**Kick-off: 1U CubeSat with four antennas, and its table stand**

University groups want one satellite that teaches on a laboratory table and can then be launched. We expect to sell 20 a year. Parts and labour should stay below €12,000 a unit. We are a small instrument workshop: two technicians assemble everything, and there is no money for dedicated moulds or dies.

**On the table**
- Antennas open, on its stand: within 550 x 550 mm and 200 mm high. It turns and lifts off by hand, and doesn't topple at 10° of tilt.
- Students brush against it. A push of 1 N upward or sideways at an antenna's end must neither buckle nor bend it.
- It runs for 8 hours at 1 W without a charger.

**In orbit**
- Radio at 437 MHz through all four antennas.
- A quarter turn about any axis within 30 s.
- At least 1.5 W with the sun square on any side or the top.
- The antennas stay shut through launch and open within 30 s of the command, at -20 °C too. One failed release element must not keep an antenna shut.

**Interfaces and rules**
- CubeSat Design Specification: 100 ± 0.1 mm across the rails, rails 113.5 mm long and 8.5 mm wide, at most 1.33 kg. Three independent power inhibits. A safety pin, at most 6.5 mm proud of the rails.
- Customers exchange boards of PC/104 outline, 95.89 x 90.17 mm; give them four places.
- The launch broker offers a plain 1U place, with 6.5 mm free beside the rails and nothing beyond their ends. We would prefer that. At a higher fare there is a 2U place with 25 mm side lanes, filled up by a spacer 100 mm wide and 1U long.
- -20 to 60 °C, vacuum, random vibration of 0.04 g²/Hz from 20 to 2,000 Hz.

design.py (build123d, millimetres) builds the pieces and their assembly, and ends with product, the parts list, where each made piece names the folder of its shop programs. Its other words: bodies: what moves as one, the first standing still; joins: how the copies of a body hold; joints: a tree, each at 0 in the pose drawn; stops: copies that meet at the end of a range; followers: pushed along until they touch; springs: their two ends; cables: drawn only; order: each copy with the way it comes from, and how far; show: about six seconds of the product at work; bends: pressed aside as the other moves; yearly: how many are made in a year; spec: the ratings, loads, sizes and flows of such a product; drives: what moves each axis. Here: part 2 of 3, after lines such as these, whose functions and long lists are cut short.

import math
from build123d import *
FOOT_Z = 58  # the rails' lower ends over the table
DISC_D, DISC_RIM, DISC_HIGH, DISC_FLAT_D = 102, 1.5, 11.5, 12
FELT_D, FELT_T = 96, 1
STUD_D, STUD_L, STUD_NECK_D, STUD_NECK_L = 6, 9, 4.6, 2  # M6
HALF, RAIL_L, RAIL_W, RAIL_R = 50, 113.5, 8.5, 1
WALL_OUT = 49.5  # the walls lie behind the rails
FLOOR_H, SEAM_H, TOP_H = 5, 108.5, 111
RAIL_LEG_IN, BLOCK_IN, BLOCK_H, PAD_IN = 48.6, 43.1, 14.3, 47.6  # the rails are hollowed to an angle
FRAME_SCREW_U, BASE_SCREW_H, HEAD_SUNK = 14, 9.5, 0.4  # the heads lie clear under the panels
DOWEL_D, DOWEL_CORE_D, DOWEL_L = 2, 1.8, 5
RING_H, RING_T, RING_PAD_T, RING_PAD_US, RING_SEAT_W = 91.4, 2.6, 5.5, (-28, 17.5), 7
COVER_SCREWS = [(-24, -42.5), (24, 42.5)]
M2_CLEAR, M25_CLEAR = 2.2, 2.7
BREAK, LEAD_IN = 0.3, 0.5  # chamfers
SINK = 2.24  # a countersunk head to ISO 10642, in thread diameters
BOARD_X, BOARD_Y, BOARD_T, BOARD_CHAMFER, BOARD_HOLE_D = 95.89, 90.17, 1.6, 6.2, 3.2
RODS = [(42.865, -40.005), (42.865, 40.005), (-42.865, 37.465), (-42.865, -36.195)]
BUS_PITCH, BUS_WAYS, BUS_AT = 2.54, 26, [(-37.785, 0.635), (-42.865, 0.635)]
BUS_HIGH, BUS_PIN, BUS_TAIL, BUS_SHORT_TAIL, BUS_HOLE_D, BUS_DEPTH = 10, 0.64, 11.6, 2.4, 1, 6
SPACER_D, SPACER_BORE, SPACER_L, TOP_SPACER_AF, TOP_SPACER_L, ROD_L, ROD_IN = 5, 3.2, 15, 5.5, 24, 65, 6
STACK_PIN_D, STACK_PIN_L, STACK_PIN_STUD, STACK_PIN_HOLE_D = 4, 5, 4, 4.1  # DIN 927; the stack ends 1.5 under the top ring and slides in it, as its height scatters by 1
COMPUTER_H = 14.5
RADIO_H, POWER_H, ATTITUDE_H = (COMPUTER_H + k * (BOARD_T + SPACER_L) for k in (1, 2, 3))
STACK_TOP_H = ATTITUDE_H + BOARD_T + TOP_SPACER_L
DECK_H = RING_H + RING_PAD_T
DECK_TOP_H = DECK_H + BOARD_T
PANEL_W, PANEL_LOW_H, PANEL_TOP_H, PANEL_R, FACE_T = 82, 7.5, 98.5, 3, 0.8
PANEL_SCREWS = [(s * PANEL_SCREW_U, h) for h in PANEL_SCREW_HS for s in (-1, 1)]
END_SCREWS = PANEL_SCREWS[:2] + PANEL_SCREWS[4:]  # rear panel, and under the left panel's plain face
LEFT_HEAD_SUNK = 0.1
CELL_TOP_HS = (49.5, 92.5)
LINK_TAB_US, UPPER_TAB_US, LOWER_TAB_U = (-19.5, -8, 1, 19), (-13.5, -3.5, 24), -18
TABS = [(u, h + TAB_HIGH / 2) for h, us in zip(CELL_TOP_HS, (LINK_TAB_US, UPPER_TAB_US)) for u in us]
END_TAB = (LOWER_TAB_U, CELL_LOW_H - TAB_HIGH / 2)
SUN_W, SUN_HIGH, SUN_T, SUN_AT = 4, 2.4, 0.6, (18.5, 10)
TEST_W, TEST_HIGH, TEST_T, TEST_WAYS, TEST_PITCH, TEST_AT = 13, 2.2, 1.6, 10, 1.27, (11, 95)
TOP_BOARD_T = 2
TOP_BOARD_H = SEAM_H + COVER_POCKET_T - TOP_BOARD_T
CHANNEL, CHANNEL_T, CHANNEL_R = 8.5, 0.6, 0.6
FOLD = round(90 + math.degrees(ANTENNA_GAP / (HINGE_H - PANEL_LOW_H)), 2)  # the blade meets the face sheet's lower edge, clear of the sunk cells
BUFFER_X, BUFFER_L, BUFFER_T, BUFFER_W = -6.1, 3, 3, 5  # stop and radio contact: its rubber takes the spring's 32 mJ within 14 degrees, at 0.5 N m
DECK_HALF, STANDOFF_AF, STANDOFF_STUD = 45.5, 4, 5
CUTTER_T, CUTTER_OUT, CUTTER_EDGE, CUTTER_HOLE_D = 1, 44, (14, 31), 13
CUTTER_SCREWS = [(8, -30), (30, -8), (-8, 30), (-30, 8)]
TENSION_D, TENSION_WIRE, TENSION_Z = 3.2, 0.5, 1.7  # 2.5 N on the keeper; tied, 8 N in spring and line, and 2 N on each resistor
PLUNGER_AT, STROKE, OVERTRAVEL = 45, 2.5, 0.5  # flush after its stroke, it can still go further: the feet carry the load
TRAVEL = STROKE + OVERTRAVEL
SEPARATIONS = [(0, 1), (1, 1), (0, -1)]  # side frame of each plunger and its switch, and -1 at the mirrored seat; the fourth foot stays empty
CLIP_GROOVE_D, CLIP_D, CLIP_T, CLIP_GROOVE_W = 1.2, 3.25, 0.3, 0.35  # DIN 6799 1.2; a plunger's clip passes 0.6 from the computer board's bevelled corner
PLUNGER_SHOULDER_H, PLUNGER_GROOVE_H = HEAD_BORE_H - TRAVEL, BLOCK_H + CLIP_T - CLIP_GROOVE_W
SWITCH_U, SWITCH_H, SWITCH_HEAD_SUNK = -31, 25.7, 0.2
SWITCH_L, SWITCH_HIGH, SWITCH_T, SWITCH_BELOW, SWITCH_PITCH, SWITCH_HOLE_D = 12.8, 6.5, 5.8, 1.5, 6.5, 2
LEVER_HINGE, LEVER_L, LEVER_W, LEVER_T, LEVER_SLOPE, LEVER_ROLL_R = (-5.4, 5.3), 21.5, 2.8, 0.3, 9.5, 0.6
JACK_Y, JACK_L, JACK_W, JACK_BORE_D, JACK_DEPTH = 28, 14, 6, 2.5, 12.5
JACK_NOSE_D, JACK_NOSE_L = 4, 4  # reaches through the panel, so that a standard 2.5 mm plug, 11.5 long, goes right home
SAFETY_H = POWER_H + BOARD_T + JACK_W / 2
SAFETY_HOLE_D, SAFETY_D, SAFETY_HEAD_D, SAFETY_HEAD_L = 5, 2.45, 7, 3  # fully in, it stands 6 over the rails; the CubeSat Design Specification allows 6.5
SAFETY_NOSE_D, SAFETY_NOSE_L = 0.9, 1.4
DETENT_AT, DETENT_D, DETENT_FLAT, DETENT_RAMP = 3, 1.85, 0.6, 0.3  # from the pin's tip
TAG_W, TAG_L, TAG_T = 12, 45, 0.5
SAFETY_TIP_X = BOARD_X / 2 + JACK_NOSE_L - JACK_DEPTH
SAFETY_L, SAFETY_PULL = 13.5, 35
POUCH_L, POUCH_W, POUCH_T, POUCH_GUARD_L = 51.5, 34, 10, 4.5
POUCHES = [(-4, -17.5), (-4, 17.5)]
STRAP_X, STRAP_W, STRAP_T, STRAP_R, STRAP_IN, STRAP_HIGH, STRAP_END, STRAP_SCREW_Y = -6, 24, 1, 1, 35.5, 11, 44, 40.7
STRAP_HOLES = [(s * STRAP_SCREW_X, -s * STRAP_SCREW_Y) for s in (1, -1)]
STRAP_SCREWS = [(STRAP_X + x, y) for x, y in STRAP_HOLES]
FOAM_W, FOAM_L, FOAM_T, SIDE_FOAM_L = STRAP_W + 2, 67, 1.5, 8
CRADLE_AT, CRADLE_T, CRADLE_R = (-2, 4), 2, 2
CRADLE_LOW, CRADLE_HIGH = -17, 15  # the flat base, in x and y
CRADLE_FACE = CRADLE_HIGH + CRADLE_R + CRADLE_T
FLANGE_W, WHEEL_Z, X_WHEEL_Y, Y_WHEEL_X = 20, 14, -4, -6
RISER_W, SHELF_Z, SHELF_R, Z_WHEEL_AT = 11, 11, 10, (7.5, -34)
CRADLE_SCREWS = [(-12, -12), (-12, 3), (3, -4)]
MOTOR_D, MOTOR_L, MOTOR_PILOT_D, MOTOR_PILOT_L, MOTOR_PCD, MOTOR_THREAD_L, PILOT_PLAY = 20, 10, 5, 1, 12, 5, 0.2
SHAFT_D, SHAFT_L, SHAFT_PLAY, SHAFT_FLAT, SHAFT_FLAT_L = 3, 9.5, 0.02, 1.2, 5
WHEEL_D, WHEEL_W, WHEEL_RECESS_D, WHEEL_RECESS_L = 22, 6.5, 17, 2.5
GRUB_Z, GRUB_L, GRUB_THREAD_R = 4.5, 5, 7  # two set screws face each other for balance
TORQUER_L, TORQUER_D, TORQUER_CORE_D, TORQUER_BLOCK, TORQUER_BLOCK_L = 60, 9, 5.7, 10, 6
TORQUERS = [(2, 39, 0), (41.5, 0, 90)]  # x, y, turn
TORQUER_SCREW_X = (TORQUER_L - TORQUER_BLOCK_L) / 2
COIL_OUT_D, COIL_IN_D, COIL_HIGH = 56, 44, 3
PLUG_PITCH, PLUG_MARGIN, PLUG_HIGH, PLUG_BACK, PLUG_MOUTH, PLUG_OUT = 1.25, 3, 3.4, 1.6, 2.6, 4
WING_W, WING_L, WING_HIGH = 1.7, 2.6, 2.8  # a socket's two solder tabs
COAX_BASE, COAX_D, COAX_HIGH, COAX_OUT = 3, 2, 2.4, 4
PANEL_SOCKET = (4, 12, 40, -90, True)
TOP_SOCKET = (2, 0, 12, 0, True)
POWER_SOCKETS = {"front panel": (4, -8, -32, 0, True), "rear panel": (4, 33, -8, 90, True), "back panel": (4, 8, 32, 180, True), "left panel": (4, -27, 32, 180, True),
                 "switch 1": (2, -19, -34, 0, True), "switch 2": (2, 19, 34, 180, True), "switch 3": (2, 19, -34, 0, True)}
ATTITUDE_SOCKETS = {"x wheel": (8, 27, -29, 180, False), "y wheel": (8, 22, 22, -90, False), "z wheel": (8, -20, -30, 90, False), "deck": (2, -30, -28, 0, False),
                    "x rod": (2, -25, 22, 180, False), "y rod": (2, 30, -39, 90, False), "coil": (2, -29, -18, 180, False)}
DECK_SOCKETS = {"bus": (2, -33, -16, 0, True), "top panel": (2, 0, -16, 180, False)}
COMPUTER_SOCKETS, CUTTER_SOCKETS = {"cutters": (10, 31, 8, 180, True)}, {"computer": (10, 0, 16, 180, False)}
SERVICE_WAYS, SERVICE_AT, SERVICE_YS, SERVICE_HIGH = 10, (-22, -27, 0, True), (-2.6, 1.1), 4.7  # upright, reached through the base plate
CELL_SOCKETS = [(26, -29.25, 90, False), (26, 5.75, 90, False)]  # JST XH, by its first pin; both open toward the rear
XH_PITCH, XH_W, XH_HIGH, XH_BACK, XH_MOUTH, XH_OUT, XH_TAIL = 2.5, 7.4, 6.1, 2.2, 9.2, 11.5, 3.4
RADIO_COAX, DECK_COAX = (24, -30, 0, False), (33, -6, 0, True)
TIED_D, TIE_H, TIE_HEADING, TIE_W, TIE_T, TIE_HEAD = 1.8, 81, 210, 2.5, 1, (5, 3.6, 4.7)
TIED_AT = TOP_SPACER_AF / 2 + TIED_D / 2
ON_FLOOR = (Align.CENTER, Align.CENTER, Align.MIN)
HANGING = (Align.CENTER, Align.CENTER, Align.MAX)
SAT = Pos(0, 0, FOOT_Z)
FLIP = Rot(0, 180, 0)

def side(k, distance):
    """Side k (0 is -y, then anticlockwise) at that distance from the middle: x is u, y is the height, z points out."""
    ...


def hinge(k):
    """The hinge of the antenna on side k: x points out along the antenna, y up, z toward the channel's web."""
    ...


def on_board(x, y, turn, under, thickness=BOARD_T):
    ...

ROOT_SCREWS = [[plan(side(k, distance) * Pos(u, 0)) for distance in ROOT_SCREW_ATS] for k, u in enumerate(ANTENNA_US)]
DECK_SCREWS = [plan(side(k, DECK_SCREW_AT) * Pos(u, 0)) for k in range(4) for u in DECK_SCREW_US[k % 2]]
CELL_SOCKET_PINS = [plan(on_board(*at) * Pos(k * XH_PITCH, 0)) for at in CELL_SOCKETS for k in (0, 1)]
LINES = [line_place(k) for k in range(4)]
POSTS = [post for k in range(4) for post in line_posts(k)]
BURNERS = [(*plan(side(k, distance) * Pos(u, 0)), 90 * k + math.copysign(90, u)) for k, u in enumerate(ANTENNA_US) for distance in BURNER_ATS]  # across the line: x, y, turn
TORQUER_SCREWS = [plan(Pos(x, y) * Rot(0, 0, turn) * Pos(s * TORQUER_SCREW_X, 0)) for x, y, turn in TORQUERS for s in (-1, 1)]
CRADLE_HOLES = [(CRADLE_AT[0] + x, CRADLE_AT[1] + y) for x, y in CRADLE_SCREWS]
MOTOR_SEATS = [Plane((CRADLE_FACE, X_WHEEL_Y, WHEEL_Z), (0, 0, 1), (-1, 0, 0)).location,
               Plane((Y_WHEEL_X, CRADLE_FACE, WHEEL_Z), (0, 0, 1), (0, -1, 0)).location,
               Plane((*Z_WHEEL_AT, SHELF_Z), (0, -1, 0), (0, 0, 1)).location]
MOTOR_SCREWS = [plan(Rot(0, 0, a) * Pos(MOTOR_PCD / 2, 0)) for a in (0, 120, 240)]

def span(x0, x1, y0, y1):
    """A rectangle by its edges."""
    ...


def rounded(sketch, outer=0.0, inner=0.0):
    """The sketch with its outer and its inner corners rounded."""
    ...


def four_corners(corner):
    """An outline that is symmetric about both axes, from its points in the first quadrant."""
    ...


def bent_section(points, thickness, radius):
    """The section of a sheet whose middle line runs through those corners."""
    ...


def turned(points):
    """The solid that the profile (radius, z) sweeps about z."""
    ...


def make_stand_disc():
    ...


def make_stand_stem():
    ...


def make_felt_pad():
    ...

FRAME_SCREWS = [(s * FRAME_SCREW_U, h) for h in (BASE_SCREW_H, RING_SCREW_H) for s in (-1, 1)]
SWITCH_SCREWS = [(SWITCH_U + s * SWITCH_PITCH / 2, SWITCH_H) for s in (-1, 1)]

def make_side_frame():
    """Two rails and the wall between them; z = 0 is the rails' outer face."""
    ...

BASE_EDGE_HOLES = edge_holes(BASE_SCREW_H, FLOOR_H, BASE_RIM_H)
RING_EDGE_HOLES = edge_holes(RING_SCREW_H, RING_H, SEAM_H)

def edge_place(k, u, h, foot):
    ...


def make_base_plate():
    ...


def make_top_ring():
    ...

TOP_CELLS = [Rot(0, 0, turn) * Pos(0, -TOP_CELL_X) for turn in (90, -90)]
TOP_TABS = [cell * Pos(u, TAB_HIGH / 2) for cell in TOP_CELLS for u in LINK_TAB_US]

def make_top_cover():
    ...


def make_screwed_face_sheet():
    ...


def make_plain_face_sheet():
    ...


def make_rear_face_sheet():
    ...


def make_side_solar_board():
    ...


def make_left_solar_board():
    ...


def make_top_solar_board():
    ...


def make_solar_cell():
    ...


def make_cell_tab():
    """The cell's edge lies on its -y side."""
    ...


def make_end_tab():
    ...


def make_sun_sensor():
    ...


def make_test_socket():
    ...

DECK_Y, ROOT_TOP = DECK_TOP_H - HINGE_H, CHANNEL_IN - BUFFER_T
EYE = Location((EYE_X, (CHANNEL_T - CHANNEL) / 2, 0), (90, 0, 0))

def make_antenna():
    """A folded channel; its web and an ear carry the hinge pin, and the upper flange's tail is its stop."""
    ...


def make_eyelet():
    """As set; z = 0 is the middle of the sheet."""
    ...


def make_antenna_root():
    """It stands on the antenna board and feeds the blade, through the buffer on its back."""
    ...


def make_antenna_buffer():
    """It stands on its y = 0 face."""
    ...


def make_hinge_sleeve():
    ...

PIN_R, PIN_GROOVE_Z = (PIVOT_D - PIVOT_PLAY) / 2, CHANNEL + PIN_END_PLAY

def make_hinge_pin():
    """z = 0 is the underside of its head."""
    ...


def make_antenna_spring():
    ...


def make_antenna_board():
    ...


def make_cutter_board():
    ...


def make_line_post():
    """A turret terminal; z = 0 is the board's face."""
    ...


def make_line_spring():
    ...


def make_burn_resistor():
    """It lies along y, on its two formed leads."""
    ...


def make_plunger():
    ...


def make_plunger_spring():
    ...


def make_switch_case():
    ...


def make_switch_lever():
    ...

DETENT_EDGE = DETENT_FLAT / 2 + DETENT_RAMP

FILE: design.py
SAFETY_PROFILE = [(0, 0), (SAFETY_NOSE_D / 2, 0), (SAFETY_D / 2, SAFETY_NOSE_L), (SAFETY_D / 2, DETENT_AT - DETENT_EDGE), (DETENT_D / 2, DETENT_AT - DETENT_FLAT / 2), (DETENT_D / 2, DETENT_AT + DETENT_FLAT / 2),
                  (SAFETY_D / 2, DETENT_AT + DETENT_EDGE), (SAFETY_D / 2, SAFETY_L), (SAFETY_HEAD_D / 2, SAFETY_L), (SAFETY_HEAD_D / 2, SAFETY_L + SAFETY_HEAD_L - LEAD_IN),
                  (SAFETY_HEAD_D / 2 - LEAD_IN, SAFETY_L + SAFETY_HEAD_L), (0, SAFETY_L + SAFETY_HEAD_L)]


def make_safety_pin():
    with BuildPart() as pin:
        add(turned(SAFETY_PROFILE))
    return pin.part


def make_safety_tag():
    with BuildPart() as tag:
        with BuildSketch():
            add(rounded(span(-TAG_W / 2, TAG_W / 2, TAG_W / 2 - TAG_L, TAG_W / 2), outer=PANEL_R))
            Circle(JACK_BORE_D / 2, mode=Mode.SUBTRACT)
        extrude(amount=TAG_T)
    return tag.part


CONTACT_W, CONTACT_T, CONTACT_Y, CONTACT_NIB_R, CONTACT_PRELOAD = 3, 0.3, 1.9, 0.6, 0.4  # the pin's groove holds the jack's contact 0.4 open, and pulls out at 4.5 N
CONTACT_L, CONTACT_ROOM = 8, 1.5  # its free length behind the nib, and the room ahead of it


def make_safety_jack():
    """z = 0 is the floor of its bore; it lies on its -y face."""
    with BuildPart() as jack:
        with Locations((0, 0, JACK_DEPTH - JACK_NOSE_L)):
            Box(JACK_W, JACK_W, JACK_L, align=HANGING)
            Cylinder(JACK_NOSE_D / 2, JACK_NOSE_L, align=ON_FLOOR)
        with Locations((0, 0, JACK_DEPTH)):
            Hole(JACK_BORE_D / 2, JACK_DEPTH)
        with Locations((0, SAFETY_NOSE_D / 2, DETENT_AT - CONTACT_L)):  # room for the contact
            Box(CONTACT_W + 0.2, JACK_W / 2, CONTACT_L + CONTACT_ROOM, align=(Align.CENTER, Align.MIN, Align.MIN), mode=Mode.SUBTRACT)
        add(make_safety_contact(), mode=Mode.SUBTRACT)
    return jack.part


def make_safety_contact():
    """As it lies in the empty jack."""
    nib = DETENT_D / 2 - CONTACT_PRELOAD + CONTACT_NIB_R
    with BuildPart() as contact:
        with BuildSketch(Plane.YZ):
            add(span(CONTACT_Y, CONTACT_Y + CONTACT_T, JACK_DEPTH - JACK_NOSE_L - JACK_L, DETENT_AT + CONTACT_NIB_R))
            add(span(nib, CONTACT_Y, DETENT_AT - CONTACT_NIB_R, DETENT_AT + CONTACT_NIB_R))
            with Locations((nib, DETENT_AT)):
                Circle(CONTACT_NIB_R)
        extrude(amount=CONTACT_W / 2, both=True)
    return contact.part


# Board stack
def stack_outline():
    x, y = BOARD_X / 2, BOARD_Y / 2
    with BuildSketch(mode=Mode.PRIVATE) as outline:
        Polygon(*four_corners([(x, y - BOARD_CHAMFER), (x - BOARD_CHAMFER, y)]), align=None)
    return outline.sketch


def stack_board(outline, screws=(), pins=()):
    with BuildPart() as board:
        with BuildSketch():
            add(outline)
            with Locations(*RODS):
                Circle(BOARD_HOLE_D / 2, mode=Mode.SUBTRACT)
            with Locations(*BUS_AT), GridLocations(BUS_PITCH, BUS_PITCH, 2, BUS_WAYS):
                Circle(BUS_HOLE_D / 2, mode=Mode.SUBTRACT)
            if screws:
                with Locations(*screws):
                    Circle(M2_CLEAR / 2, mode=Mode.SUBTRACT)
            if pins:
                with Locations(*pins):
                    Circle(BUS_HOLE_D / 2, mode=Mode.SUBTRACT)
        extrude(amount=BOARD_T)
    return board.part


def make_computer_board():
    return stack_board(stack_outline())


def make_radio_board():
    return stack_board(stack_outline())


def make_power_board():
    return stack_board(stack_outline(), STRAP_SCREWS, CELL_SOCKET_PINS)


def make_attitude_board():
    return stack_board(stack_outline(), CRADLE_HOLES + TORQUER_SCREWS)


def bus_connector(tail):
    with BuildPart() as connector:
        Box(2 * BUS_PITCH, BUS_WAYS * BUS_PITCH, BUS_HIGH, align=ON_FLOOR)
        with BuildSketch(mode=Mode.PRIVATE) as pins:
            with GridLocations(BUS_PITCH, BUS_PITCH, 2, BUS_WAYS):
                Rectangle(BUS_PIN, BUS_PIN)
        extrude(pins.sketch, amount=-tail)
        extrude(Pos(0, 0, BUS_HIGH) * pins.sketch, amount=-BUS_DEPTH, mode=Mode.SUBTRACT)
    return connector.part


def make_stacking_connector():
    return bus_connector(BUS_TAIL)


def make_end_connector():
    return bus_connector(BUS_SHORT_TAIL)


def make_socket(ways):
    wide = (ways - 1) * PLUG_PITCH + PLUG_MARGIN
    with BuildPart() as socket:
        extrude(span(-wide / 2, wide / 2, -PLUG_MOUTH, PLUG_BACK), amount=PLUG_HIGH)
        extrude(span(-wide / 2 - WING_W, wide / 2 + WING_W, WING_L - PLUG_MOUTH, -PLUG_MOUTH), amount=WING_HIGH)
        with BuildSketch(Plane.XY.offset(0.4)):
            add(span(0.5 - wide / 2, wide / 2 - 0.5, -PLUG_OUT, -PLUG_MOUTH))
        extrude(amount=PLUG_HIGH - 0.8)
    return socket.part


def make_service_socket():
    wide, (low, high) = (SERVICE_WAYS - 1) * PLUG_PITCH + PLUG_MARGIN, SERVICE_YS
    with BuildPart() as socket:
        extrude(span(-wide / 2, wide / 2, low, high), amount=SERVICE_HIGH)
        extrude(span(-wide / 2 - WING_W, wide / 2 + WING_W, low, low + WING_L), amount=WING_HIGH)
        with BuildSketch(Plane.XY.offset(SERVICE_HIGH)):
            add(span(0.5 - wide / 2, wide / 2 - 0.5, low + 0.4, high - 0.4))
        extrude(amount=-PLUG_MOUTH, mode=Mode.SUBTRACT)
    return socket.part


def make_cell_socket():
    """The origin is its first pin."""
    left, right = (XH_PITCH - XH_W) / 2, (XH_PITCH + XH_W) / 2
    with BuildPart() as socket:
        extrude(span(left, right, -XH_MOUTH, XH_BACK), amount=XH_HIGH)
        with BuildSketch(Plane.XY.offset(1)):
            add(span(left, right, -XH_OUT, -XH_MOUTH))
        extrude(amount=XH_HIGH - 2)
        with Locations((0, 0), (XH_PITCH, 0)):
            Box(BUS_PIN, BUS_PIN, XH_TAIL, align=HANGING)
    return socket.part


def make_coax_socket():
    with BuildPart() as socket:
        Box(COAX_BASE, COAX_BASE, 0.4, align=ON_FLOOR)
        Cylinder(COAX_D / 2, COAX_HIGH, align=ON_FLOOR)
        with BuildSketch(Plane.XY.offset(0.6)):
            add(span(-COAX_D / 2 - 0.1, COAX_D / 2 + 0.1, -COAX_OUT, 0))
        extrude(amount=COAX_HIGH - 0.6)
    return socket.part


# Battery
def make_battery_cell():
    with BuildPart() as cell:
        extrude(span(-POUCH_L / 2, POUCH_L / 2 - POUCH_GUARD_L, -POUCH_W / 2, POUCH_W / 2), amount=POUCH_T)
        fillet(cell.edges().filter_by(Axis.X), 3)
        with Locations((POUCH_L / 2 - POUCH_GUARD_L / 2, 0, POUCH_T / 2)):  # its protection board
            Box(POUCH_GUARD_L, POUCH_W - 1.5, 3.6)
    return cell.part


def make_battery_foam():
    with BuildPart() as foam:
        Box(FOAM_W, FOAM_L, FOAM_T, align=ON_FLOOR)
    return foam.part


def make_side_foam():
    with BuildPart() as foam:
        Box(FOAM_W, SIDE_FOAM_L, FOAM_T, align=ON_FLOOR)
    return foam.part


def make_battery_strap():
    leg, low, high = STRAP_IN + STRAP_T / 2, STRAP_T / 2, STRAP_HIGH + STRAP_T / 2
    with BuildPart() as strap:
        with BuildSketch(Plane.YZ):
            add(bent_section([(-STRAP_END, low), (-leg, low), (-leg, high), (leg, high), (leg, low), (STRAP_END, low)], STRAP_T, STRAP_R))
        extrude(amount=STRAP_W / 2, both=True)
        with Locations(*STRAP_HOLES):
            Hole(M2_CLEAR / 2)
    return strap.part


# Attitude unit
def make_wheel_cradle():
    """A base with two upright flanges and a raised shelf: one motor for each axis."""
    low, wall = CRADLE_T / 2, CRADLE_FACE - CRADLE_T / 2
    riser = CRADLE_LOW - CRADLE_R - CRADLE_T / 2
    upright = bent_section([(CRADLE_HIGH - 1, low), (wall, low), (wall, WHEEL_Z)], CRADLE_T, CRADLE_R)
    step = bent_section([(CRADLE_LOW + 1, low), (riser, low), (riser, SHELF_Z + low), (Z_WHEEL_AT[1], SHELF_Z + low)], CRADLE_T, CRADLE_R)
    with BuildPart() as cradle:
        extrude(span(CRADLE_LOW, CRADLE_HIGH, CRADLE_LOW, CRADLE_HIGH), amount=CRADLE_T)
        for plane, section, wide in ((Plane.XZ.offset(-X_WHEEL_Y), upright, FLANGE_W), (Plane.YZ.offset(Y_WHEEL_X), upright, FLANGE_W), (Plane.YZ.offset(Z_WHEEL_AT[0]), step, RISER_W)):
            extrude(plane * section, amount=wide / 2, both=True)
        for seat, radius in zip(MOTOR_SEATS, (FLANGE_W / 2, FLANGE_W / 2, SHELF_R)):
            with Locations(seat):
                Cylinder(radius, CRADLE_T, align=ON_FLOOR)
                Cylinder((MOTOR_PILOT_D + PILOT_PLAY) / 2, CRADLE_T, align=ON_FLOOR, mode=Mode.SUBTRACT)
                with Locations(*MOTOR_SCREWS):
                    Cylinder(M2_CLEAR / 2, CRADLE_T, align=ON_FLOOR, mode=Mode.SUBTRACT)
        with Locations(*CRADLE_SCREWS):
            Cylinder(2 / 2, CRADLE_T, align=ON_FLOOR, mode=Mode.SUBTRACT)  # M2
    return cradle.part


ROTOR_D, ROTOR_L, ROTOR_Z = 17, 3, -9


def make_motor_stator():
    """z = 0 is its mounting face."""
    with BuildPart() as stator:
        Cylinder(MOTOR_D / 2, MOTOR_L, align=HANGING)
        chamfer(stator.edges().group_by(Axis.Z)[0], 0.5)
        Cylinder(MOTOR_PILOT_D / 2, MOTOR_PILOT_L, align=ON_FLOOR)
        with Locations((0, 0, ROTOR_Z)):
            Cylinder(SHAFT_D / 2 + 0.02, MOTOR_L + MOTOR_PILOT_L, align=ON_FLOOR, mode=Mode.SUBTRACT)
        with Locations((0, 0, ROTOR_Z - 0.05)):
            Cylinder(ROTOR_D / 2 + 0.3, ROTOR_L + 0.1, align=ON_FLOOR, mode=Mode.SUBTRACT)
        with Locations(*MOTOR_SCREWS):
            Cylinder(2 / 2, MOTOR_THREAD_L, align=HANGING, mode=Mode.SUBTRACT)  # M2
    return stator.part


def make_motor_rotor():
    with BuildPart() as rotor:
        with Locations((0, 0, ROTOR_Z)):
            Cylinder(ROTOR_D / 2, ROTOR_L, align=ON_FLOOR)
            Cylinder((SHAFT_D - SHAFT_PLAY) / 2, SHAFT_L - ROTOR_Z, align=ON_FLOOR)
        chamfer(rotor.edges().group_by(Axis.Z)[-1], 0.2)
        with BuildSketch(Plane.XY.offset(SHAFT_L)):
            add(span(-SHAFT_D, SHAFT_D, SHAFT_FLAT, SHAFT_D))
        extrude(amount=-SHAFT_FLAT_L, mode=Mode.SUBTRACT)
    return rotor.part


GRUB_AXES = [Pos(0, 0, GRUB_Z) * Rot(turn, 0, 0) for turn in (-90, 90)]
GRUBS = [axis * Pos(0, 0, tip + GRUB_L) for axis, tip in zip(GRUB_AXES, (SHAFT_FLAT, (SHAFT_D - SHAFT_PLAY) / 2))]


def make_flywheel():
    with BuildPart() as wheel:
        Cylinder(WHEEL_D / 2, WHEEL_W, align=ON_FLOOR)
        chamfer(wheel.edges().filter_by(GeomType.CIRCLE), BREAK)
        Cylinder(WHEEL_RECESS_D / 2, WHEEL_RECESS_L, align=ON_FLOOR, mode=Mode.SUBTRACT)
        Hole(SHAFT_D / 2)
        chamfer(wheel.edges().filter_by(GeomType.CIRCLE).group_by(SortBy.RADIUS)[0].sort_by(Axis.Z)[0], BREAK)
        with Locations(*GRUB_AXES):
            Cylinder(2 / 2, WHEEL_D, align=ON_FLOOR, mode=Mode.SUBTRACT)  # M2
            with Locations((0, 0, GRUB_THREAD_R)):
                Cylinder(M2_CLEAR / 2, WHEEL_D, align=ON_FLOOR, mode=Mode.SUBTRACT)
    return wheel.part


def make_torque_rod_core():
    with BuildPart() as core:
        with GridLocations(2 * TORQUER_SCREW_X, 0, 2, 1):
            Box(TORQUER_BLOCK_L, TORQUER_BLOCK, TORQUER_BLOCK, align=ON_FLOOR)
        with Locations(Location((0, 0, TORQUER_BLOCK / 2), (0, 90, 0))):
            Cylinder(TORQUER_CORE_D / 2, TORQUER_L - 2 * TORQUER_BLOCK_L)
        with GridLocations(2 * TORQUER_SCREW_X, 0, 2, 1):
            Cylinder(2 / 2, MOTOR_THREAD_L + 1, align=ON_FLOOR, mode=Mode.SUBTRACT)  # M2
    return core.part


def make_torque_rod_winding():
    with BuildPart() as winding:
        with BuildSketch(Plane.YZ), Locations((0, TORQUER_BLOCK / 2)):
            Circle(TORQUER_D / 2)
            Circle(TORQUER_CORE_D / 2, mode=Mode.SUBTRACT)
        extrude(amount=TORQUER_L / 2 - TORQUER_BLOCK_L, both=True)
    return winding.part


def make_torque_coil():
    with BuildPart() as coil:
        Cylinder(COIL_OUT_D / 2, COIL_HIGH, align=HANGING)
        Hole(COIL_IN_D / 2)
    return coil.part


# Standard parts
def headed(d, length, head, key, key_depth):
    """A screw with that head's profile and a hexagon socket."""
    with BuildPart() as screw:
        add(turned([(0, -length), (0.4 * d, -length), (d / 2, 0.1 * d - length), *head, (0, head[-1][1])]))
        with BuildSketch(Plane.XY.offset(head[-1][1])):
            RegularPolygon(key / 2, 6, major_radius=False)
        extrude(amount=-key_depth, mode=Mode.SUBTRACT)
    return screw.part


def make_sunk_screw(d, length, key):  # ISO 10642
    return headed(d, length, [(d / 2, -(SINK - 1) * d / 2), (SINK * d / 2, 0)], key, 0.4 * d)


def make_stack_pin():  # DIN 927 M3
    with BuildPart() as pin:
        add(turned([(0, -STACK_PIN_STUD), (1.2, -STACK_PIN_STUD), (1.5, BREAK - STACK_PIN_STUD), (1.5, 0), (STACK_PIN_D / 2, 0), (STACK_PIN_D / 2, STACK_PIN_L), (0, STACK_PIN_L)]))
        chamfer(pin.edges().group_by(Axis.Z)[-1], BREAK)
        with Locations((0, 0, STACK_PIN_L)):
            Box(STACK_PIN_D, 0.6, 1, align=HANGING, mode=Mode.SUBTRACT)
    return pin.part


def make_set_screw():  # ISO 4026 M2x5
    return headed(2, GRUB_L, [(1, 0)], 0.9, 1.95)


def make_pan_screw(length):  # ISO 7045 M2
    with BuildPart() as screw:
        add(turned([(0, -length), (0.76, -length), (1, 0.24 - length), (1, 0), (2, 0), (2, 1.6), (0, 1.6)]))
        fillet(screw.edges().group_by(Axis.Z)[-1], 0.85)
        with Locations((0, 0, 1.6)):
            for turn in (0, 90):
                Box(2, 0.5, 1, rotation=(0, 0, turn), align=HANGING, mode=Mode.SUBTRACT)
    return screw.part


def make_hexagon(d, across, length):  # a nut to ISO 4032, or a threaded spacer
    with BuildPart() as hexagon:
        with BuildSketch():
            RegularPolygon(across / 2, 6, major_radius=False)
            Circle(d / 2, mode=Mode.SUBTRACT)
        extrude(amount=length)
    return hexagon.part


def make_sleeve(outer, bore, length):
    with BuildPart() as sleeve:
        Cylinder(outer / 2, length, align=ON_FLOOR)
        Hole(bore / 2)
    return sleeve.part


def make_clip():  # DIN 6799 1.2, open toward +x
    with BuildPart() as clip:
        with BuildSketch():
            Circle(CLIP_D / 2)
            Circle(CLIP_GROOVE_D / 2, mode=Mode.SUBTRACT)
            add(span(0, CLIP_D, -0.5, 0.5), mode=Mode.SUBTRACT)
        extrude(amount=CLIP_T)
    return clip.part


def make_dowel():  # ISO 2338
    with BuildPart() as dowel:
        Cylinder(DOWEL_D / 2, DOWEL_L, align=ON_FLOOR)
        chamfer(dowel.edges().filter_by(GeomType.CIRCLE), 0.2)
    return dowel.part


def make_rod():  # M3
    with BuildPart() as rod:
        Cylinder(3 / 2, ROD_L, align=HANGING)
        chamfer(rod.edges().filter_by(GeomType.CIRCLE), 0.35)
    return rod.part


def make_lead_tie():
    """Drawn tight round a top spacer and the lead that lies on one of its flats, with the tail cut off."""
    corner, over = TOP_SPACER_AF / math.sqrt(3), TIED_AT + TIED_D / 2
    loop = [(corner * math.cos(math.radians(a)), corner * math.sin(math.radians(a))) for a in range(30, 360, 60)] + [(over, -TIED_D / 3), (over, TIED_D / 3)]
    with BuildPart() as tie:
        with BuildSketch():
            Polygon(*loop, rotation=TIE_HEADING, align=None)
            offset(amount=TIE_T)
            Polygon(*loop, rotation=TIE_HEADING, align=None, mode=Mode.SUBTRACT)
        extrude(amount=TIE_W / 2, both=True)
        with Locations((0, TOP_SPACER_AF / 2)):
            Box(*TIE_HEAD, align=(Align.CENTER, Align.MIN, Align.CENTER))
    return tie.part


STANDOFF_L = TOP_BOARD_H - DECK_TOP_H


def make_standoff():  # M2
    with BuildPart() as standoff:
        with BuildSketch():
            RegularPolygon(STANDOFF_AF / 2, 6, major_radius=False)
        extrude(amount=STANDOFF_L)
        Cylinder(2 / 2, STANDOFF_STUD, align=HANGING)
        with Locations((0, 0, STANDOFF_L)):
            Hole(2 / 2, STANDOFF_STUD + 1)
    return standoff.part


# Where the units stand in the product
def level(h):
    return SAT * Pos(0, 0, h)


STACK = [level(h) for h in (COMPUTER_H, RADIO_H, POWER_H, ATTITUDE_H)]
COMPUTER, RADIO, POWER, ATTITUDE = STACK
CUTTER, DECK, TOP_BOARD, COVER = level(FLOOR_H - CUTTER_T), level(DECK_H), level(TOP_BOARD_H), level(SEAM_H)
FRAMES = [SAT * side(k, HALF) for k in (0, 2)]
PANELS = [SAT * side(k, WALL_OUT) for k in range(4)]
FACES = [place * Pos(0, 0, BOARD_T) for place in PANELS]
TOP_FACE = TOP_BOARD * Pos(0, 0, TOP_BOARD_T)
HINGES = [SAT * hinge(k) for k in range(4)]
HINGE_PINS = [place * Pos(0, 0, CHANNEL / 2) * FLIP for place in HINGES]
PLUNGERS = [SAT * Rot(0, 0, 180 * f) * Pos(-s * PLUNGER_AT, -PLUNGER_AT) for f, s in SEPARATIONS]
SWITCH_SEAT = HALF - PAD_IN + SWITCH_T
SWITCHES = [place * Pos(SWITCH_U, SWITCH_H, -SWITCH_SEAT) * Rot(0, 0, 180) for place in FRAMES] + [FRAMES[0] * Pos(-SWITCH_U, SWITCH_H, PAD_IN - HALF) * Rot(180, 0, 0)]  # the third lies on its other face
SAFETY = SAT * side(1, SAFETY_TIP_X) * Pos(JACK_Y, SAFETY_H)
CRADLE = ATTITUDE * Pos(*CRADLE_AT, BOARD_T)
MOTORS = [CRADLE * seat for seat in MOTOR_SEATS]
RODS_AT = [ATTITUDE * on_board(x, y, turn, False) for x, y, turn in TORQUERS]
SOCKETS = {**{f"panel {k}": (PANEL_SOCKET[0], place * on_board(*PANEL_SOCKET[1:])) for k, place in enumerate(PANELS)},
           "top": (TOP_SOCKET[0], TOP_BOARD * on_board(*TOP_SOCKET[1:])),
           **{name: (ways, board * on_board(*at)) for board, table in ((POWER, POWER_SOCKETS), (ATTITUDE, ATTITUDE_SOCKETS), (DECK, DECK_SOCKETS), (COMPUTER, COMPUTER_SOCKETS)) for name, (ways, *at) in table.items()},
           **{name: (ways, CUTTER * on_board(*at, CUTTER_T)) for name, (ways, *at) in CUTTER_SOCKETS.items()}}
CELL_PLUGS = [POWER * on_board(*at) for at in CELL_SOCKETS]
COAXES = [RADIO * on_board(*RADIO_COAX), DECK * on_board(*DECK_COAX)]
TIES = [level(TIE_H) * Pos(RODS[0]), level(TIE_H) * Pos(RODS[3]) * FLIP]
DOWELS = [edge_place(k, u, h, -FOOT_Z) * Pos(0, 0, -DOWEL_L / 2) for k, u, h, _, tapped in BASE_EDGE_HOLES + RING_EDGE_HOLES if not tapped]
PANEL_SCREWS_AT = [FACES[k] * Pos(u, h, FACE_T) for k, places in enumerate((PANEL_SCREWS, END_SCREWS, PANEL_SCREWS)) for u, h in places]

if __name__ == "__main__":
    frame, antenna, pan_screw, nut, clip, tab, cell = make_side_frame(), make_antenna(), make_pan_screw(6), make_hexagon(2, 4, 1.6), make_clip(), make_cell_tab(), make_solar_cell()
    solar_board, face, sun_sensor, test_socket = make_side_solar_board(), make_screwed_face_sheet(), make_sun_sensor(), make_test_socket()
    root, hinge_sleeve, hinge_pin, antenna_spring, standoff = make_antenna_root(), make_hinge_sleeve(), make_hinge_pin(), make_antenna_spring(), make_standoff()
    burner, post, line_spring, end_tab, cell_socket = make_burn_resistor(), make_line_post(), make_line_spring(), make_end_tab(), make_cell_socket()
    plunger, plunger_spring, switch_case, switch_lever = make_plunger(), make_plunger_spring(), make_switch_case(), make_switch_lever()
    switch_screw, frame_screw, cover_screw = make_sunk_screw(2, 10, 1.3), make_sunk_screw(2.5, 8, 1.5), make_sunk_screw(2, 6, 1.3)
    rod, spacer, top_spacer, stack_pin, dowel = make_rod(), make_sleeve(SPACER_D, SPACER_BORE, SPACER_L), make_hexagon(3, TOP_SPACER_AF, TOP_SPACER_L), make_stack_pin(), make_dowel()
    end_connector, connector, coax_socket, pouch = make_end_connector(), make_stacking_connector(), make_coax_socket(), make_battery_cell()
    stator, rotor, flywheel, core, winding = make_motor_stator(), make_motor_rotor(), make_flywheel(), make_torque_rod_core(), make_torque_rod_winding()
    short_screw, set_screw, side_foam, wheel_seat = make_pan_screw(5), make_set_screw(), make_side_foam(), Pos(0, 0, SHAFT_L - WHEEL_W)
    left_screw, cradle_screw, buffer, eyelet, lead_tie = make_sunk_screw(2, 5, 1.3), make_pan_screw(4), make_antenna_buffer(), make_eyelet(), make_lead_tie()
    socket = {ways: make_socket(ways) for ways in (2, 4, 8, 10)}
    assembly = Compound(children=[
        make_felt_pad(),  # Felt pad-1
        Pos(0, 0, FELT_T) * make_stand_disc(),  # Stand disc-1

        Pos(0, 0, FELT_T + DISC_HIGH) * make_stand_stem(),  # Stand stem-1
        level(FLOOR_H) * make_base_plate(),  # Base plate-1
        level(RING_H) * make_top_ring(),  # Top ring-1
        *[place * frame for place in FRAMES],  # Side frame
        *[place * dowel for place in DOWELS],  # Dowel
        *[place * Pos(u, h, WALL_OUT - HALF - HEAD_SUNK) * frame_screw for place in FRAMES for u, h in FRAME_SCREWS],  # Frame screw
        COVER * make_top_cover(),  # Top cover-1
        *[level(TOP_H) * Pos(x, y) * cover_screw for x, y in COVER_SCREWS],  # Cover screw
        *[level(COMPUTER_H - ROD_IN + ROD_L) * Pos(x, y) * rod for x, y in RODS],  # Stack rod
        *[place * Pos(x, y, BOARD_T) * spacer for place in STACK[:3] for x, y in RODS],  # Spacer
        *[ATTITUDE * Pos(x, y, BOARD_T) * top_spacer for x, y in RODS],  # Top spacer
        *[place * lead_tie for place in TIES],  # Lead tie
        *[level(STACK_TOP_H) * Pos(x, y) * stack_pin for x, y in RODS],  # Stack pin
        COMPUTER * make_computer_board(),  # Computer board-1
        RADIO * make_radio_board(),  # Radio board-1
        POWER * make_power_board(),  # Power board-1
        ATTITUDE * make_attitude_board(),  # Attitude board-1
        *[COMPUTER * Pos(x, y, BOARD_T) * end_connector for x, y in BUS_AT],  # End connector
        *[place * Pos(x, y, BOARD_T) * connector for place in STACK[1:] for x, y in BUS_AT],  # Stacking connector
        *[place * socket[2] for ways, place in SOCKETS.values() if ways == 2],  # Socket 2-way
        *[place * socket[4] for ways, place in SOCKETS.values() if ways == 4],  # Socket 4-way
        *[place * socket[8] for ways, place in SOCKETS.values() if ways == 8],  # Socket 8-way
        *[place * socket[10] for ways, place in SOCKETS.values() if ways == 10],  # Socket 10-way
        *[place * cell_socket for place in CELL_PLUGS],  # Cell socket
        COMPUTER * on_board(*SERVICE_AT) * make_service_socket(),  # Service socket-1
        *[place * coax_socket for place in COAXES],  # Coax socket
        *[POWER * Pos(x, y, BOARD_T) * pouch for x, y in POUCHES],  # Battery cell
        POWER * Pos(STRAP_X, 0, BOARD_T + STRAP_HIGH - FOAM_T) * make_battery_foam(),  # Battery foam-1
        *[POWER * Pos(STRAP_X, s * STRAP_IN, BOARD_T + STRAP_HIGH / 2) * Rot(s * 90, 0, 0) * side_foam for s in (-1, 1)],  # Side foam
        POWER * Pos(STRAP_X, 0, BOARD_T) * make_battery_strap(),  # Battery strap-1
        *[POWER * Pos(x, y, BOARD_T + STRAP_T) * short_screw for x, y in STRAP_SCREWS],  # Strap screw
        *[POWER * Pos(x, y) * FLIP * nut for x, y in STRAP_SCREWS],  # Strap nut
        SAFETY * make_safety_jack(),  # Safety jack-1
        SAFETY * make_safety_contact(),  # Safety jack contact-1
        SAFETY * make_safety_pin(),  # Safety pin-1
        SAFETY * Pos(0, 0, SAFETY_L - TAG_T) * make_safety_tag(),  # Safety tag-1
        CRADLE * make_wheel_cradle(),  # Wheel cradle-1
        *[place * stator for place in MOTORS],  # Wheel motor stator
        *[place * rotor for place in MOTORS],  # Wheel motor rotor
        *[place * wheel_seat * flywheel for place in MOTORS],  # Flywheel
        *[place * wheel_seat * grub * set_screw for place in MOTORS for grub in GRUBS],  # Wheel screw
        *[place * Pos(x, y, CRADLE_T) * pan_screw for place in MOTORS for x, y in MOTOR_SCREWS],  # Motor screw
        *[place * core for place in RODS_AT],  # Torque rod core
        *[place * winding for place in RODS_AT],  # Torque rod winding
        *[ATTITUDE * Pos(x, y) * FLIP * cradle_screw for x, y in CRADLE_HOLES],  # Cradle screw
        *[ATTITUDE * Pos(x, y) * FLIP * pan_screw for x, y in TORQUER_SCREWS],  # Torque rod screw
        DECK * make_antenna_board(),  # Antenna board-1
        DECK * make_torque_coil(),  # Torque coil-1
        *[DECK * Pos(x, y, BOARD_T) * pan_screw for x, y in DECK_SCREWS],  # Deck screw
        *[DECK * Pos(x, y, BOARD_T) * standoff for x, y in COVER_SCREWS],  # Standoff
        *[place * root for place in HINGES],  # Antenna root
        *[DECK * Pos(x, y) * FLIP * pan_screw for pair in ROOT_SCREWS for x, y in pair],  # Root screw
        *[place * Pos(BUFFER_X, ROOT_TOP) * buffer for place in HINGES],  # Antenna buffer
        *[place * hinge_sleeve for place in HINGES],  # Hinge sleeve
        *[place * hinge_pin for place in HINGE_PINS],  # Hinge pin
        *[place * Pos(0, 0, PIN_GROOVE_Z) * clip for place in HINGE_PINS],  # Hinge clip
        *[place * antenna for place in HINGES],  # Antenna
        *[place * EYE * eyelet for place in HINGES],  # Eyelet
        *[place * antenna_spring for place in HINGES],  # Antenna spring
        CUTTER * make_cutter_board(),  # Cutter board-1
        *[CUTTER * Pos(x, y) * FLIP * cradle_screw for x, y in CUTTER_SCREWS],  # Cutter screw
        *[CUTTER * on_board(*at, True) * burner for at in BURNERS],  # Burn resistor
        *[CUTTER * Pos(x, y) * FLIP * post for x, y in POSTS],  # Line post
        *[CUTTER * place * Pos(0, 0, TENSION_Z) * line_spring for place in LINES],  # Line spring
        *[place * plunger for place in PLUNGERS],  # Plunger
        *[place * Pos(0, 0, PLUNGER_SHOULDER_H) * plunger_spring for place in PLUNGERS],  # Plunger spring
        *[place * Pos(0, 0, BLOCK_H) * Rot(0, 0, -90) * clip for place in PLUNGERS],  # Plunger clip
        *[place * switch_case for place in SWITCHES],  # Separation switch case
        *[place * switch_lever for place in SWITCHES],  # Separation switch lever
        *[FRAMES[f] * Pos(s * u, h, WALL_OUT - HALF - SWITCH_HEAD_SUNK) * switch_screw for f, s in SEPARATIONS for u, h in SWITCH_SCREWS],  # Switch screw
        *[FRAMES[f] * Pos(s * u, h, -SWITCH_SEAT) * FLIP * nut for f, s in SEPARATIONS for u, h in SWITCH_SCREWS],  # Switch nut
        *[place * solar_board for place in PANELS[:3]],  # Side solar board
        PANELS[3] * make_left_solar_board(),  # Left solar board-1
        *[place * face for place in FACES[::2]],  # Screwed face sheet
        FACES[1] * make_rear_face_sheet(),  # Rear face sheet-1
        FACES[3] * make_plain_face_sheet(),  # Plain face sheet-1
        TOP_BOARD * make_top_solar_board(),  # Top solar board-1
        *[place * Pos(0, h) * cell for place in FACES for h in CELL_TOP_HS],  # Solar cell
        *[TOP_FACE * place * cell for place in TOP_CELLS],  # Solar cell
        *[place * Pos(u, h) * tab for place in FACES for u, h in TABS],  # Cell tab
        *[TOP_FACE * place * tab for place in TOP_TABS],  # Cell tab
        *[place * Pos(*END_TAB) * end_tab for place in FACES],  # End tab
        *[place * Pos(*SUN_AT) * sun_sensor for place in FACES],  # Sun sensor
        *[place * Pos(*TEST_AT) * test_socket for place in FACES],  # Test socket
        *[place * short_screw for place in PANEL_SCREWS_AT],  # Panel screw
        *[FACES[3] * Pos(u, h, -LEFT_HEAD_SUNK) * left_screw for u, h in END_SCREWS],  # Left panel screw
    ])


# The product
def copies(name, *numbers):
    return [f"{name}-{n}" for n in numbers]


def count(name, first, last):
    return copies(name, *range(first, last + 1))


def at(place, x=0.0, y=0.0, z=0.0):
    return [round(v, 3) for v in (place * Pos(x, y, z)).position]


def way(place, x=0.0, y=0.0, z=1.0):
    return [round(v, 4) for v in (place * Pos(x, y, z)).position - place.position]


def put(names, toward, travel):
    return {"put": names if isinstance(names, list) else [names], "from": list(toward), "travel": travel}


def group(name, first, *steps):
    return {"group": name, "steps": [{"put": first if isinstance(first, list) else [first]}, *steps]}


def made(folder, material, finish, **more):
    return {"folder": folder, "material": material, "finish": finish, **more}


def bought(name, material, finish, grams, **more):
    return {"bought": name, "material": material, "finish": finish, "grams": grams, **more}


def thread(d, pitch, start, end, male=False):
    return {"male": male, "d": d, "pitch": pitch, "from": list(start), "to": list(end)}


def socket_copy(name):
    ways = SOCKETS[name][0]
    return f"Socket {ways}-way-{[n for n in SOCKETS if SOCKETS[n][0] == ways].index(name) + 1}"


def sockets_on(table, under):
    return [socket_copy(name) for name, row in table.items() if row[-1] == under]


UP, DOWN = (0, 0, 1), (0, 0, -1)
OUT = [way(place) for place in PANELS]
GREY, GOLD, MASK = "#b4b8be anodised aluminium", "#c98a22 gold", "#b4b8be plastic"
MOTOR = "flat brushless motor 20 mm, 3.7 V 2 W, 2 mN m, two ball bearings, Hall encoder"
SWITCH = "subminiature microswitch with long lever, 13 x 6, 3 A"
JACK = "switched jack socket 2.5 mm, board mounting, with a nose for the panel, withdrawal 3 to 20 N"
TORQUER = "magnetic torque rod 0.2 A m2, 3.7 V 0.2 W, with end blocks"
FACE_SHEETS = ["Screwed face sheet-1", "Rear face sheet-1", "Screwed face sheet-2", "Plain face sheet-1"]
SOLAR_BOARDS = [*count("Side solar board", 1, 3), "Left solar board-1"]
STACK_BOARDS = ["Computer board-1", "Radio board-1", "Power board-1", "Attitude board-1"]
BUS_COPIES = [count("End connector", 1, 2), *(count("Stacking connector", n, n + 1) for n in (1, 3, 5))]
PANEL_CELLS = [count("Solar cell", 2 * k + 1, 2 * k + 2) for k in range(5)]
PANEL_TABS = [count("Cell tab", len(TABS) * k + 1, len(TABS) * k + len(TABS if k < 4 else TOP_TABS)) for k in range(5)]
TABBED_CELLS = [cells[n >= len(LINK_TAB_US)] for cells, tabs in zip(PANEL_CELLS, PANEL_TABS) for n in range(len(tabs))]
CUTTER_PARTS = count("Burn resistor", 1, len(BURNERS)) + count("Line post", 1, len(POSTS))
AXES = "xyz"

pieces = {
    "Felt pad": made("felt_pad", "felt", "black felt"),
    "Stand disc": made("stand_disc", "aluminium 6061-T6", "gloss black paint"),
    "Stand stem": made("stand_stem", "free-cutting steel 11SMnPb30", "blackened steel", threads=[thread(STUD_D, 1, (0, 0, -STUD_NECK_L), (0, 0, -STUD_L), True)]),
    "Base plate": made("base_plate", "aluminium 6061-T6", GREY),
    "Top ring": made("top_ring", "aluminium 6061-T6", GREY),
    "Side frame": made("side_frame", "aluminium 6061-T6", GREY),
    "Top cover": made("top_cover", "aluminium 5052-H32", GREY),
    "Screwed face sheet": made("screwed_face_sheet", "aluminium 5052-H32", GREY),
    "Rear face sheet": made("rear_face_sheet", "aluminium 5052-H32", GREY),
    "Plain face sheet": made("plain_face_sheet", "aluminium 5052-H32", GREY),
    "Antenna": made("antenna", "aluminium 5052-H32", GOLD),
    "Antenna root": made("antenna_root", "aluminium 6061-T6", GOLD),
    "Antenna spring": made("antenna_spring", "stainless spring steel 301", "stainless steel", flexible=True),
    "Hinge sleeve": made("hinge_sleeve", "acetal (POM)", "black plastic"),
    "Hinge pin": made("hinge_pin", "phosphor bronze", "bronze"),
    "Plunger": made("plunger", "stainless steel 303", "stainless steel"),
    "Plunger spring": made("plunger_spring", "stainless steel 304", "stainless steel"),
    "Safety pin": made("safety_pin", "stainless steel 303", "stainless steel"),
    "Safety tag": made("safety_tag", "PET", "red plastic", flexible=True),
    "Battery strap": made("battery_strap", "aluminium 5052-H32", "aluminium"),
    "Battery foam": made("battery_foam", "foam", "dark grey foam"),
    "Side foam": made("side_foam", "foam", "dark grey foam"),
    "Wheel cradle": made("wheel_cradle", "aluminium 5052-H32", "aluminium"),
    "Flywheel": made("flywheel", "stainless steel 303", "stainless steel"),
    "Side solar board": made("side_solar_board", "FR4", MASK),
    "Left solar board": made("left_solar_board", "FR4", MASK),
    "Top solar board": made("top_solar_board", "FR4", MASK),
    "Antenna board": made("antenna_board", "FR4", "green plastic"),
    "Cutter board": made("cutter_board", "FR4", MASK),
    "Computer board": made("computer_board", "FR4", "green plastic"),
    "Radio board": made("radio_board", "FR4", "green plastic"),
    "Power board": made("power_board", "FR4", "green plastic"),
    "Attitude board": made("attitude_board", "FR4", "green plastic"),
    "Solar cell": bought("triple-junction solar cell with cover glass, cropped corners, 2.4 V 0.45 A", "glass", "#43365f plastic", 3),
    "Cell tab": bought("gilt interconnect tab for solar cells, 7 mm", "Kovar", "#d9c66a paint", 0.02),
    "End tab": bought("flat gilt end tab for solar strings, 7 mm", "Kovar", "#d9c66a paint", 0.015),
    "Sun sensor": bought("photodiode, surface mount, 4 x 2.4", "epoxy", "#2f5fb0 plastic", 0.02),
    "Test socket": bought("low socket strip 1x10, 1.27 mm pitch, surface mount", "LCP", "black plastic", 0.1),
    "Stacking connector": bought("PC/104 stack-through connector 2x26, 2.54 mm pitch", "PBT", "black plastic", 8),
    "End connector": bought("PC/104 connector 2x26, 2.54 mm pitch, short tails", "PBT", "black plastic", 6),
    **{f"Socket {ways}-way": bought(f"PicoBlade socket with its keyed plug, {ways}-way, 1.25 mm pitch, 1 A a contact", "PA", "ivory plastic", 0.06 * ways) for ways in (2, 4, 8, 10)},
    "Service socket": bought(f"PicoBlade socket, upright, keyed, {SERVICE_WAYS}-way, 1.25 mm pitch, 1 A a contact", "PA", "ivory plastic", 0.3),
    "Cell socket": bought("JST XH side-entry socket with its keyed plug, 2-way, 2.5 mm pitch, 3 A a contact", "PA", "ivory plastic", 0.6),
    "Line post": bought("turret terminal for a 1 mm board, gilt", "brass", "brass", 0.12),
    "Line spring": bought("extension spring 0.5 x 3.2, 1.1 N/mm, one loop long, wide and pointed", "stainless spring steel 301", "stainless steel", 0.4, flexible=True),
    "Antenna buffer": bought("surface-mount contact pad 3 x 3 x 5, solid silicone core of 70 Shore A in gilt foil", "silicone", GOLD, 0.06),
    "Eyelet": bought("hollow rivet DIN 7340 A 1.5 x 0.2 x 1.5, gilt brass", "brass", GOLD, 0.02, set=True),
    "Lead tie": bought("cable tie 2.5 x 100, ETFE", "ETFE", "light blue plastic", 0.2, flexible=True),
    "Coax socket": bought("U.FL socket with its plug, 50 ohm", "brass", "brass", 0.1),
    "Burn resistor": bought("metal film resistor 8.2 ohm, 0204, as line cutter", "ceramic", "light blue paint", 0.1),
    "Battery cell": bought("lithium polymer pouch cell 103450, 3.7 V, 1.8 Ah, with protection board and leads", "foil pouch, lithium polymer", "silver foil", 35),
    "Safety jack": bought(JACK, "PBT", "black plastic", 0.6),
    "Safety jack contact": bought(JACK, "phosphor bronze", "brass", 0.1, flexible=True),
    "Separation switch case": bought(SWITCH, "pbt", "black plastic", 0.5),
    "Separation switch lever": bought(SWITCH, "stainless steel 301", "stainless steel", 0.15),
    "Wheel motor stator": bought(MOTOR, "steel", "dark grey paint", 10, threads=[thread(2, 0.4, (x, y, 0), (x, y, -MOTOR_THREAD_L)) for x, y in MOTOR_SCREWS]),
    "Wheel motor rotor": bought(MOTOR, "steel", "steel", 5),
    "Torque rod core": bought(TORQUER, "nickel-iron", "black plastic", 14, threads=[thread(2, 0.4, (s * TORQUER_SCREW_X, 0, 0), (s * TORQUER_SCREW_X, 0, MOTOR_THREAD_L + 1)) for s in (-1, 1)]),
    "Torque rod winding": bought(TORQUER, "copper", "copper", 14),
    "Torque coil": bought("self-bonded air coil 0.06 A m2, 3.7 V 0.3 W", "copper", "copper", 16),
    "Spacer": bought("aluminium round spacer M3 x 15, plain, outside 5", "aluminium", "plain aluminium", 0.5),
    "Top spacer": bought("hexagon standoff M3 x 24, female-female, 5.5 across flats, aluminium", "aluminium", "plain aluminium", 1.4, threads=[thread(3, 0.5, (0, 0, 0), (0, 0, TOP_SPACER_L))]),
    "Stack pin": bought("slotted headless shoulder screw DIN 927 M3, shank 4 x 5", "stainless steel", "stainless steel", 0.7, threads=[thread(3, 0.5, (0, 0, 0), (0, 0, -STACK_PIN_STUD), True)]),
    "Standoff": bought("male-female hexagon standoff M2 x 9 + 5, 4 across flats, brass", "brass", "brass", 1,
                       threads=[thread(2, 0.4, (0, 0, 0), (0, 0, -STANDOFF_STUD), True), thread(2, 0.4, (0, 0, STANDOFF_L), (0, 0, STANDOFF_L - STANDOFF_STUD - 1))]),
    "Panel screw": {"bought": "ISO7045 M2x5", "finish": "blackened steel"},
    "Cover screw": {"bought": "ISO10642 M2x6", "finish": "blackened steel"},
    **{name: {"bought": size, "finish": "stainless steel"} for name, size in {
        "Frame screw": "ISO10642 M2.5x8", "Stack rod": f"ROD M3x{ROD_L}", "Dowel": f"ISO2338 {DOWEL_D}x{DOWEL_L}",
        "Strap screw": "ISO7045 M2x5", "Motor screw": "ISO7045 M2x6", "Cradle screw": "ISO7045 M2x4", "Torque rod screw": "ISO7045 M2x6", "Deck screw": "ISO7045 M2x6", "Left panel screw": "ISO10642 M2x5",
        "Root screw": "ISO7045 M2x6", "Cutter screw": "ISO7045 M2x4", "Switch screw": "ISO10642 M2x10",
        "Strap nut": "ISO4032 M2", "Switch nut": "ISO4032 M2", "Wheel screw": f"ISO4026 M2x{GRUB_L}", "Plunger clip": "DIN6799 1.2", "Hinge clip": "DIN6799 1.2"}.items()},
}
pieces["Stand disc"]["threads"] = [thread(STUD_D, 1, (0, 0, DISC_HIGH), (0, 0, 0))]

bodies = {
    "stand": ["Felt pad-1", "Stand disc-1", "Stand stem-1"],
    **{f"antenna {n}": [f"Antenna-{n}", f"Eyelet-{n}", f"Hinge pin-{n}", f"Hinge clip-{n}"] for n in range(1, 5)},
    **{f"plunger {n}": [f"Plunger-{n}", f"Plunger clip-{n}"] for n in (1, 2, 3)},
    **{f"switch lever {n}": [f"Separation switch lever-{n}"] for n in (1, 2, 3)},
    **{f"{axis} wheel": [f"Wheel motor rotor-{n}", f"Flywheel-{n}", *count("Wheel screw", 2 * n - 1, 2 * n)] for n, axis in enumerate(AXES, 1)},
    "safety pin": ["Safety pin-1", "Safety tag-1"],
}

# Every screw, nut, rod and stud is also locked with thread adhesive
joins = [
    ["Felt pad-1", "Stand disc-1", "glue"],
    ["Safety tag-1", "Safety pin-1", "glue"],
    *[[f"Dowel-{n}", "Base plate-1" if n < 3 else "Top ring-1", "press"] for n in range(1, 5)],  # m6 in H7 is only a light drive fit: the panels shut them in
    *[[name, board, "solder"] for board, names in zip(STACK_BOARDS, BUS_COPIES) for name in names],
    *[[socket_copy(name), board, "solder"] for board, table in (("Power board-1", POWER_SOCKETS), ("Attitude board-1", ATTITUDE_SOCKETS), ("Antenna board-1", DECK_SOCKETS),
                                                                ("Computer board-1", COMPUTER_SOCKETS), ("Cutter board-1", CUTTER_SOCKETS)) for name in table],
    *[[name, "Power board-1", "solder"] for name in count("Cell socket", 1, 2)], ["Service socket-1", "Computer board-1", "solder"],
    ["Coax socket-1", "Radio board-1", "solder"], ["Coax socket-2", "Antenna board-1", "solder"], ["Safety jack-1", "Power board-1", "solder"],
    *[[name, "Cutter board-1", "solder"] for name in CUTTER_PARTS],
    *[[f"Hinge sleeve-{n}", f"Antenna root-{n}", "press"] for n in range(1, 5)],
    *[[f"Antenna buffer-{n}", f"Antenna root-{n}", "solder"] for n in range(1, 5)],  # by its foil, on the root's gilt back
    *[[f"Eyelet-{n}", f"Antenna-{n}", "stake"] for n in range(1, 5)],
    ["Lead tie-1", "Top spacer-1", "tie"], ["Lead tie-2", "Top spacer-4", "tie"],
    ["Torque coil-1", "Antenna board-1", "glue"],
    *[[name, "Power board-1", "glue"] for name in count("Battery cell", 1, 2)],  # transfer tape, which lets a cell be changed
    *[[name, "Battery strap-1", "glue"] for name in ("Battery foam-1", "Side foam-1", "Side foam-2")],
    *[[sheet, board, "glue"] for sheet, board in zip(FACE_SHEETS, SOLAR_BOARDS)],  # silicone; the plain sheet is on tape, and peels off the screws
    ["Top cover-1", "Top solar board-1", "glue"],
    *[[name, board, "solder"] for k, board in enumerate([*SOLAR_BOARDS, "Top solar board-1"]) for name in PANEL_CELLS[k] + PANEL_TABS[k]],  # each cell's silvered back, its plus, is reflowed onto its land
    *[[name, cell, "solder"] for name, cell in zip(sum(PANEL_TABS, []), TABBED_CELLS)],  # and each tab onto the contact on its face
    *[[name, SOLAR_BOARDS[k], "solder"] for k in range(4) for name in (f"End tab-{k + 1}", f"Sun sensor-{k + 1}", f"Test socket-{k + 1}", socket_copy(f"panel {k}"))],
    [socket_copy("top"), "Top solar board-1", "solder"],
]

LIFT = 30  # off the stand, so that the folded blades clear the table
joints = [
    {"name": "spigot", "type": "turn-slide", "on": "stand", "moves": "satellite", "at": at(level(FLOOR_H)), "axis": UP, "range": {"slide": [0, LIFT], "turn": [-180, 180]}, "comes_out": True},
    *[{"name": f"antenna {n}", "type": "hinge", "on": "satellite", "moves": f"antenna {n}", "at": at(place), "axis": way(place, z=-1), "range": [0, FOLD], "after": {"spigot.slide": LIFT}} for n, place in enumerate(HINGES, 1)],
    *[{"name": f"plunger {n}", "type": "slide", "on": "satellite", "moves": f"plunger {n}", "at": at(place), "axis": UP, "range": [0, TRAVEL]} for n, place in enumerate(PLUNGERS, 1)],
    *[{"name": f"switch lever {n}", "type": "hinge", "on": "satellite", "moves": f"switch lever {n}", "at": at(place, *LEVER_HINGE, SWITCH_T / 2), "axis": way(place, z=-1), "range": [0, LEVER_SLOPE]} for n, place in enumerate(SWITCHES, 1)],
    *[{"name": f"{axis} wheel", "type": "hinge", "on": "satellite", "moves": f"{axis} wheel", "at": at(place), "axis": way(place)} for axis, place in zip(AXES, MOTORS)],
    {"name": "safety pin", "type": "slide", "on": "satellite", "moves": "safety pin", "at": at(SAFETY), "axis": OUT[1], "range": [0, SAFETY_PULL], "comes_out": True, "holds_by": ["Safety jack contact-1", "Safety pin-1"]},
]

# Each lead is plugged before the panel or cover over it goes on: the left panel's through the back, the cells' last, from the rear. The hold-down lines are tied from outside
order = [
    {"put": ["Felt pad-1"]}, put("Stand disc-1", UP, 20), put("Stand stem-1", UP, 20),
    group("computer", STACK_BOARDS[0], *[put(name, UP, 15) for name in BUS_COPIES[0]], put([socket_copy("cutters"), "Service socket-1"], DOWN, 10)),
    group("radio", STACK_BOARDS[1], *[put(name, UP, 15) for name in BUS_COPIES[1]], put("Coax socket-1", UP, 10)),
    group("strap", "Battery strap-1", put("Battery foam-1", DOWN, 15), put(count("Side foam", 1, 2), DOWN, 15)),
    group("power", STACK_BOARDS[2], *[put(name, UP, 15) for name in BUS_COPIES[2]], put(sockets_on(POWER_SOCKETS, True), DOWN, 10), put(count("Cell socket", 1, 2), UP, 10),
          put(["Safety jack-1", "Safety jack contact-1"], UP, 10), put(count("Battery cell", 1, 2), UP, 15), put("@strap", UP, 15), put(count("Strap screw", 1, 2), UP, 20), put(count("Strap nut", 1, 2), DOWN, 10)),
    group("wheels", "Wheel cradle-1", *[step for n, place in enumerate(MOTORS, 1) for step in (put([f"Wheel motor stator-{n}", f"Wheel motor rotor-{n}"], way(place, z=-1), 15), put(count("Motor screw", 3 * n - 2, 3 * n), way(place), 10))],
          {"put": ["Flywheel-1"], "path": [way(MOTORS[0], z=WHEEL_W + 0.5), [0, 0, 25]]}, {"put": ["Flywheel-2"], "path": [way(MOTORS[1], z=WHEEL_W + 0.5), [0, 0, 25]]}, put("Flywheel-3", UP, 15),
          *[put(f"Wheel screw-{n}", way(place * grub), WHEEL_D / 2) for n, (place, grub) in enumerate([(place, grub) for place in MOTORS for grub in GRUBS], 1)]),
    group("attitude", STACK_BOARDS[3], *[put(name, UP, 15) for name in BUS_COPIES[3]], put(sockets_on(ATTITUDE_SOCKETS, False), UP, 10), put("@wheels", UP, 20),
          *[put([f"Torque rod core-{n}", f"Torque rod winding-{n}"], UP, 30) for n in (1, 2)], put(count("Cradle screw", 1, 3) + count("Torque rod screw", 1, 4), DOWN, 10)),
    group("ring", "Top ring-1", *[put(f"Dowel-{n}", way(DOWELS[n - 1]), 10) for n in (3, 4)]),
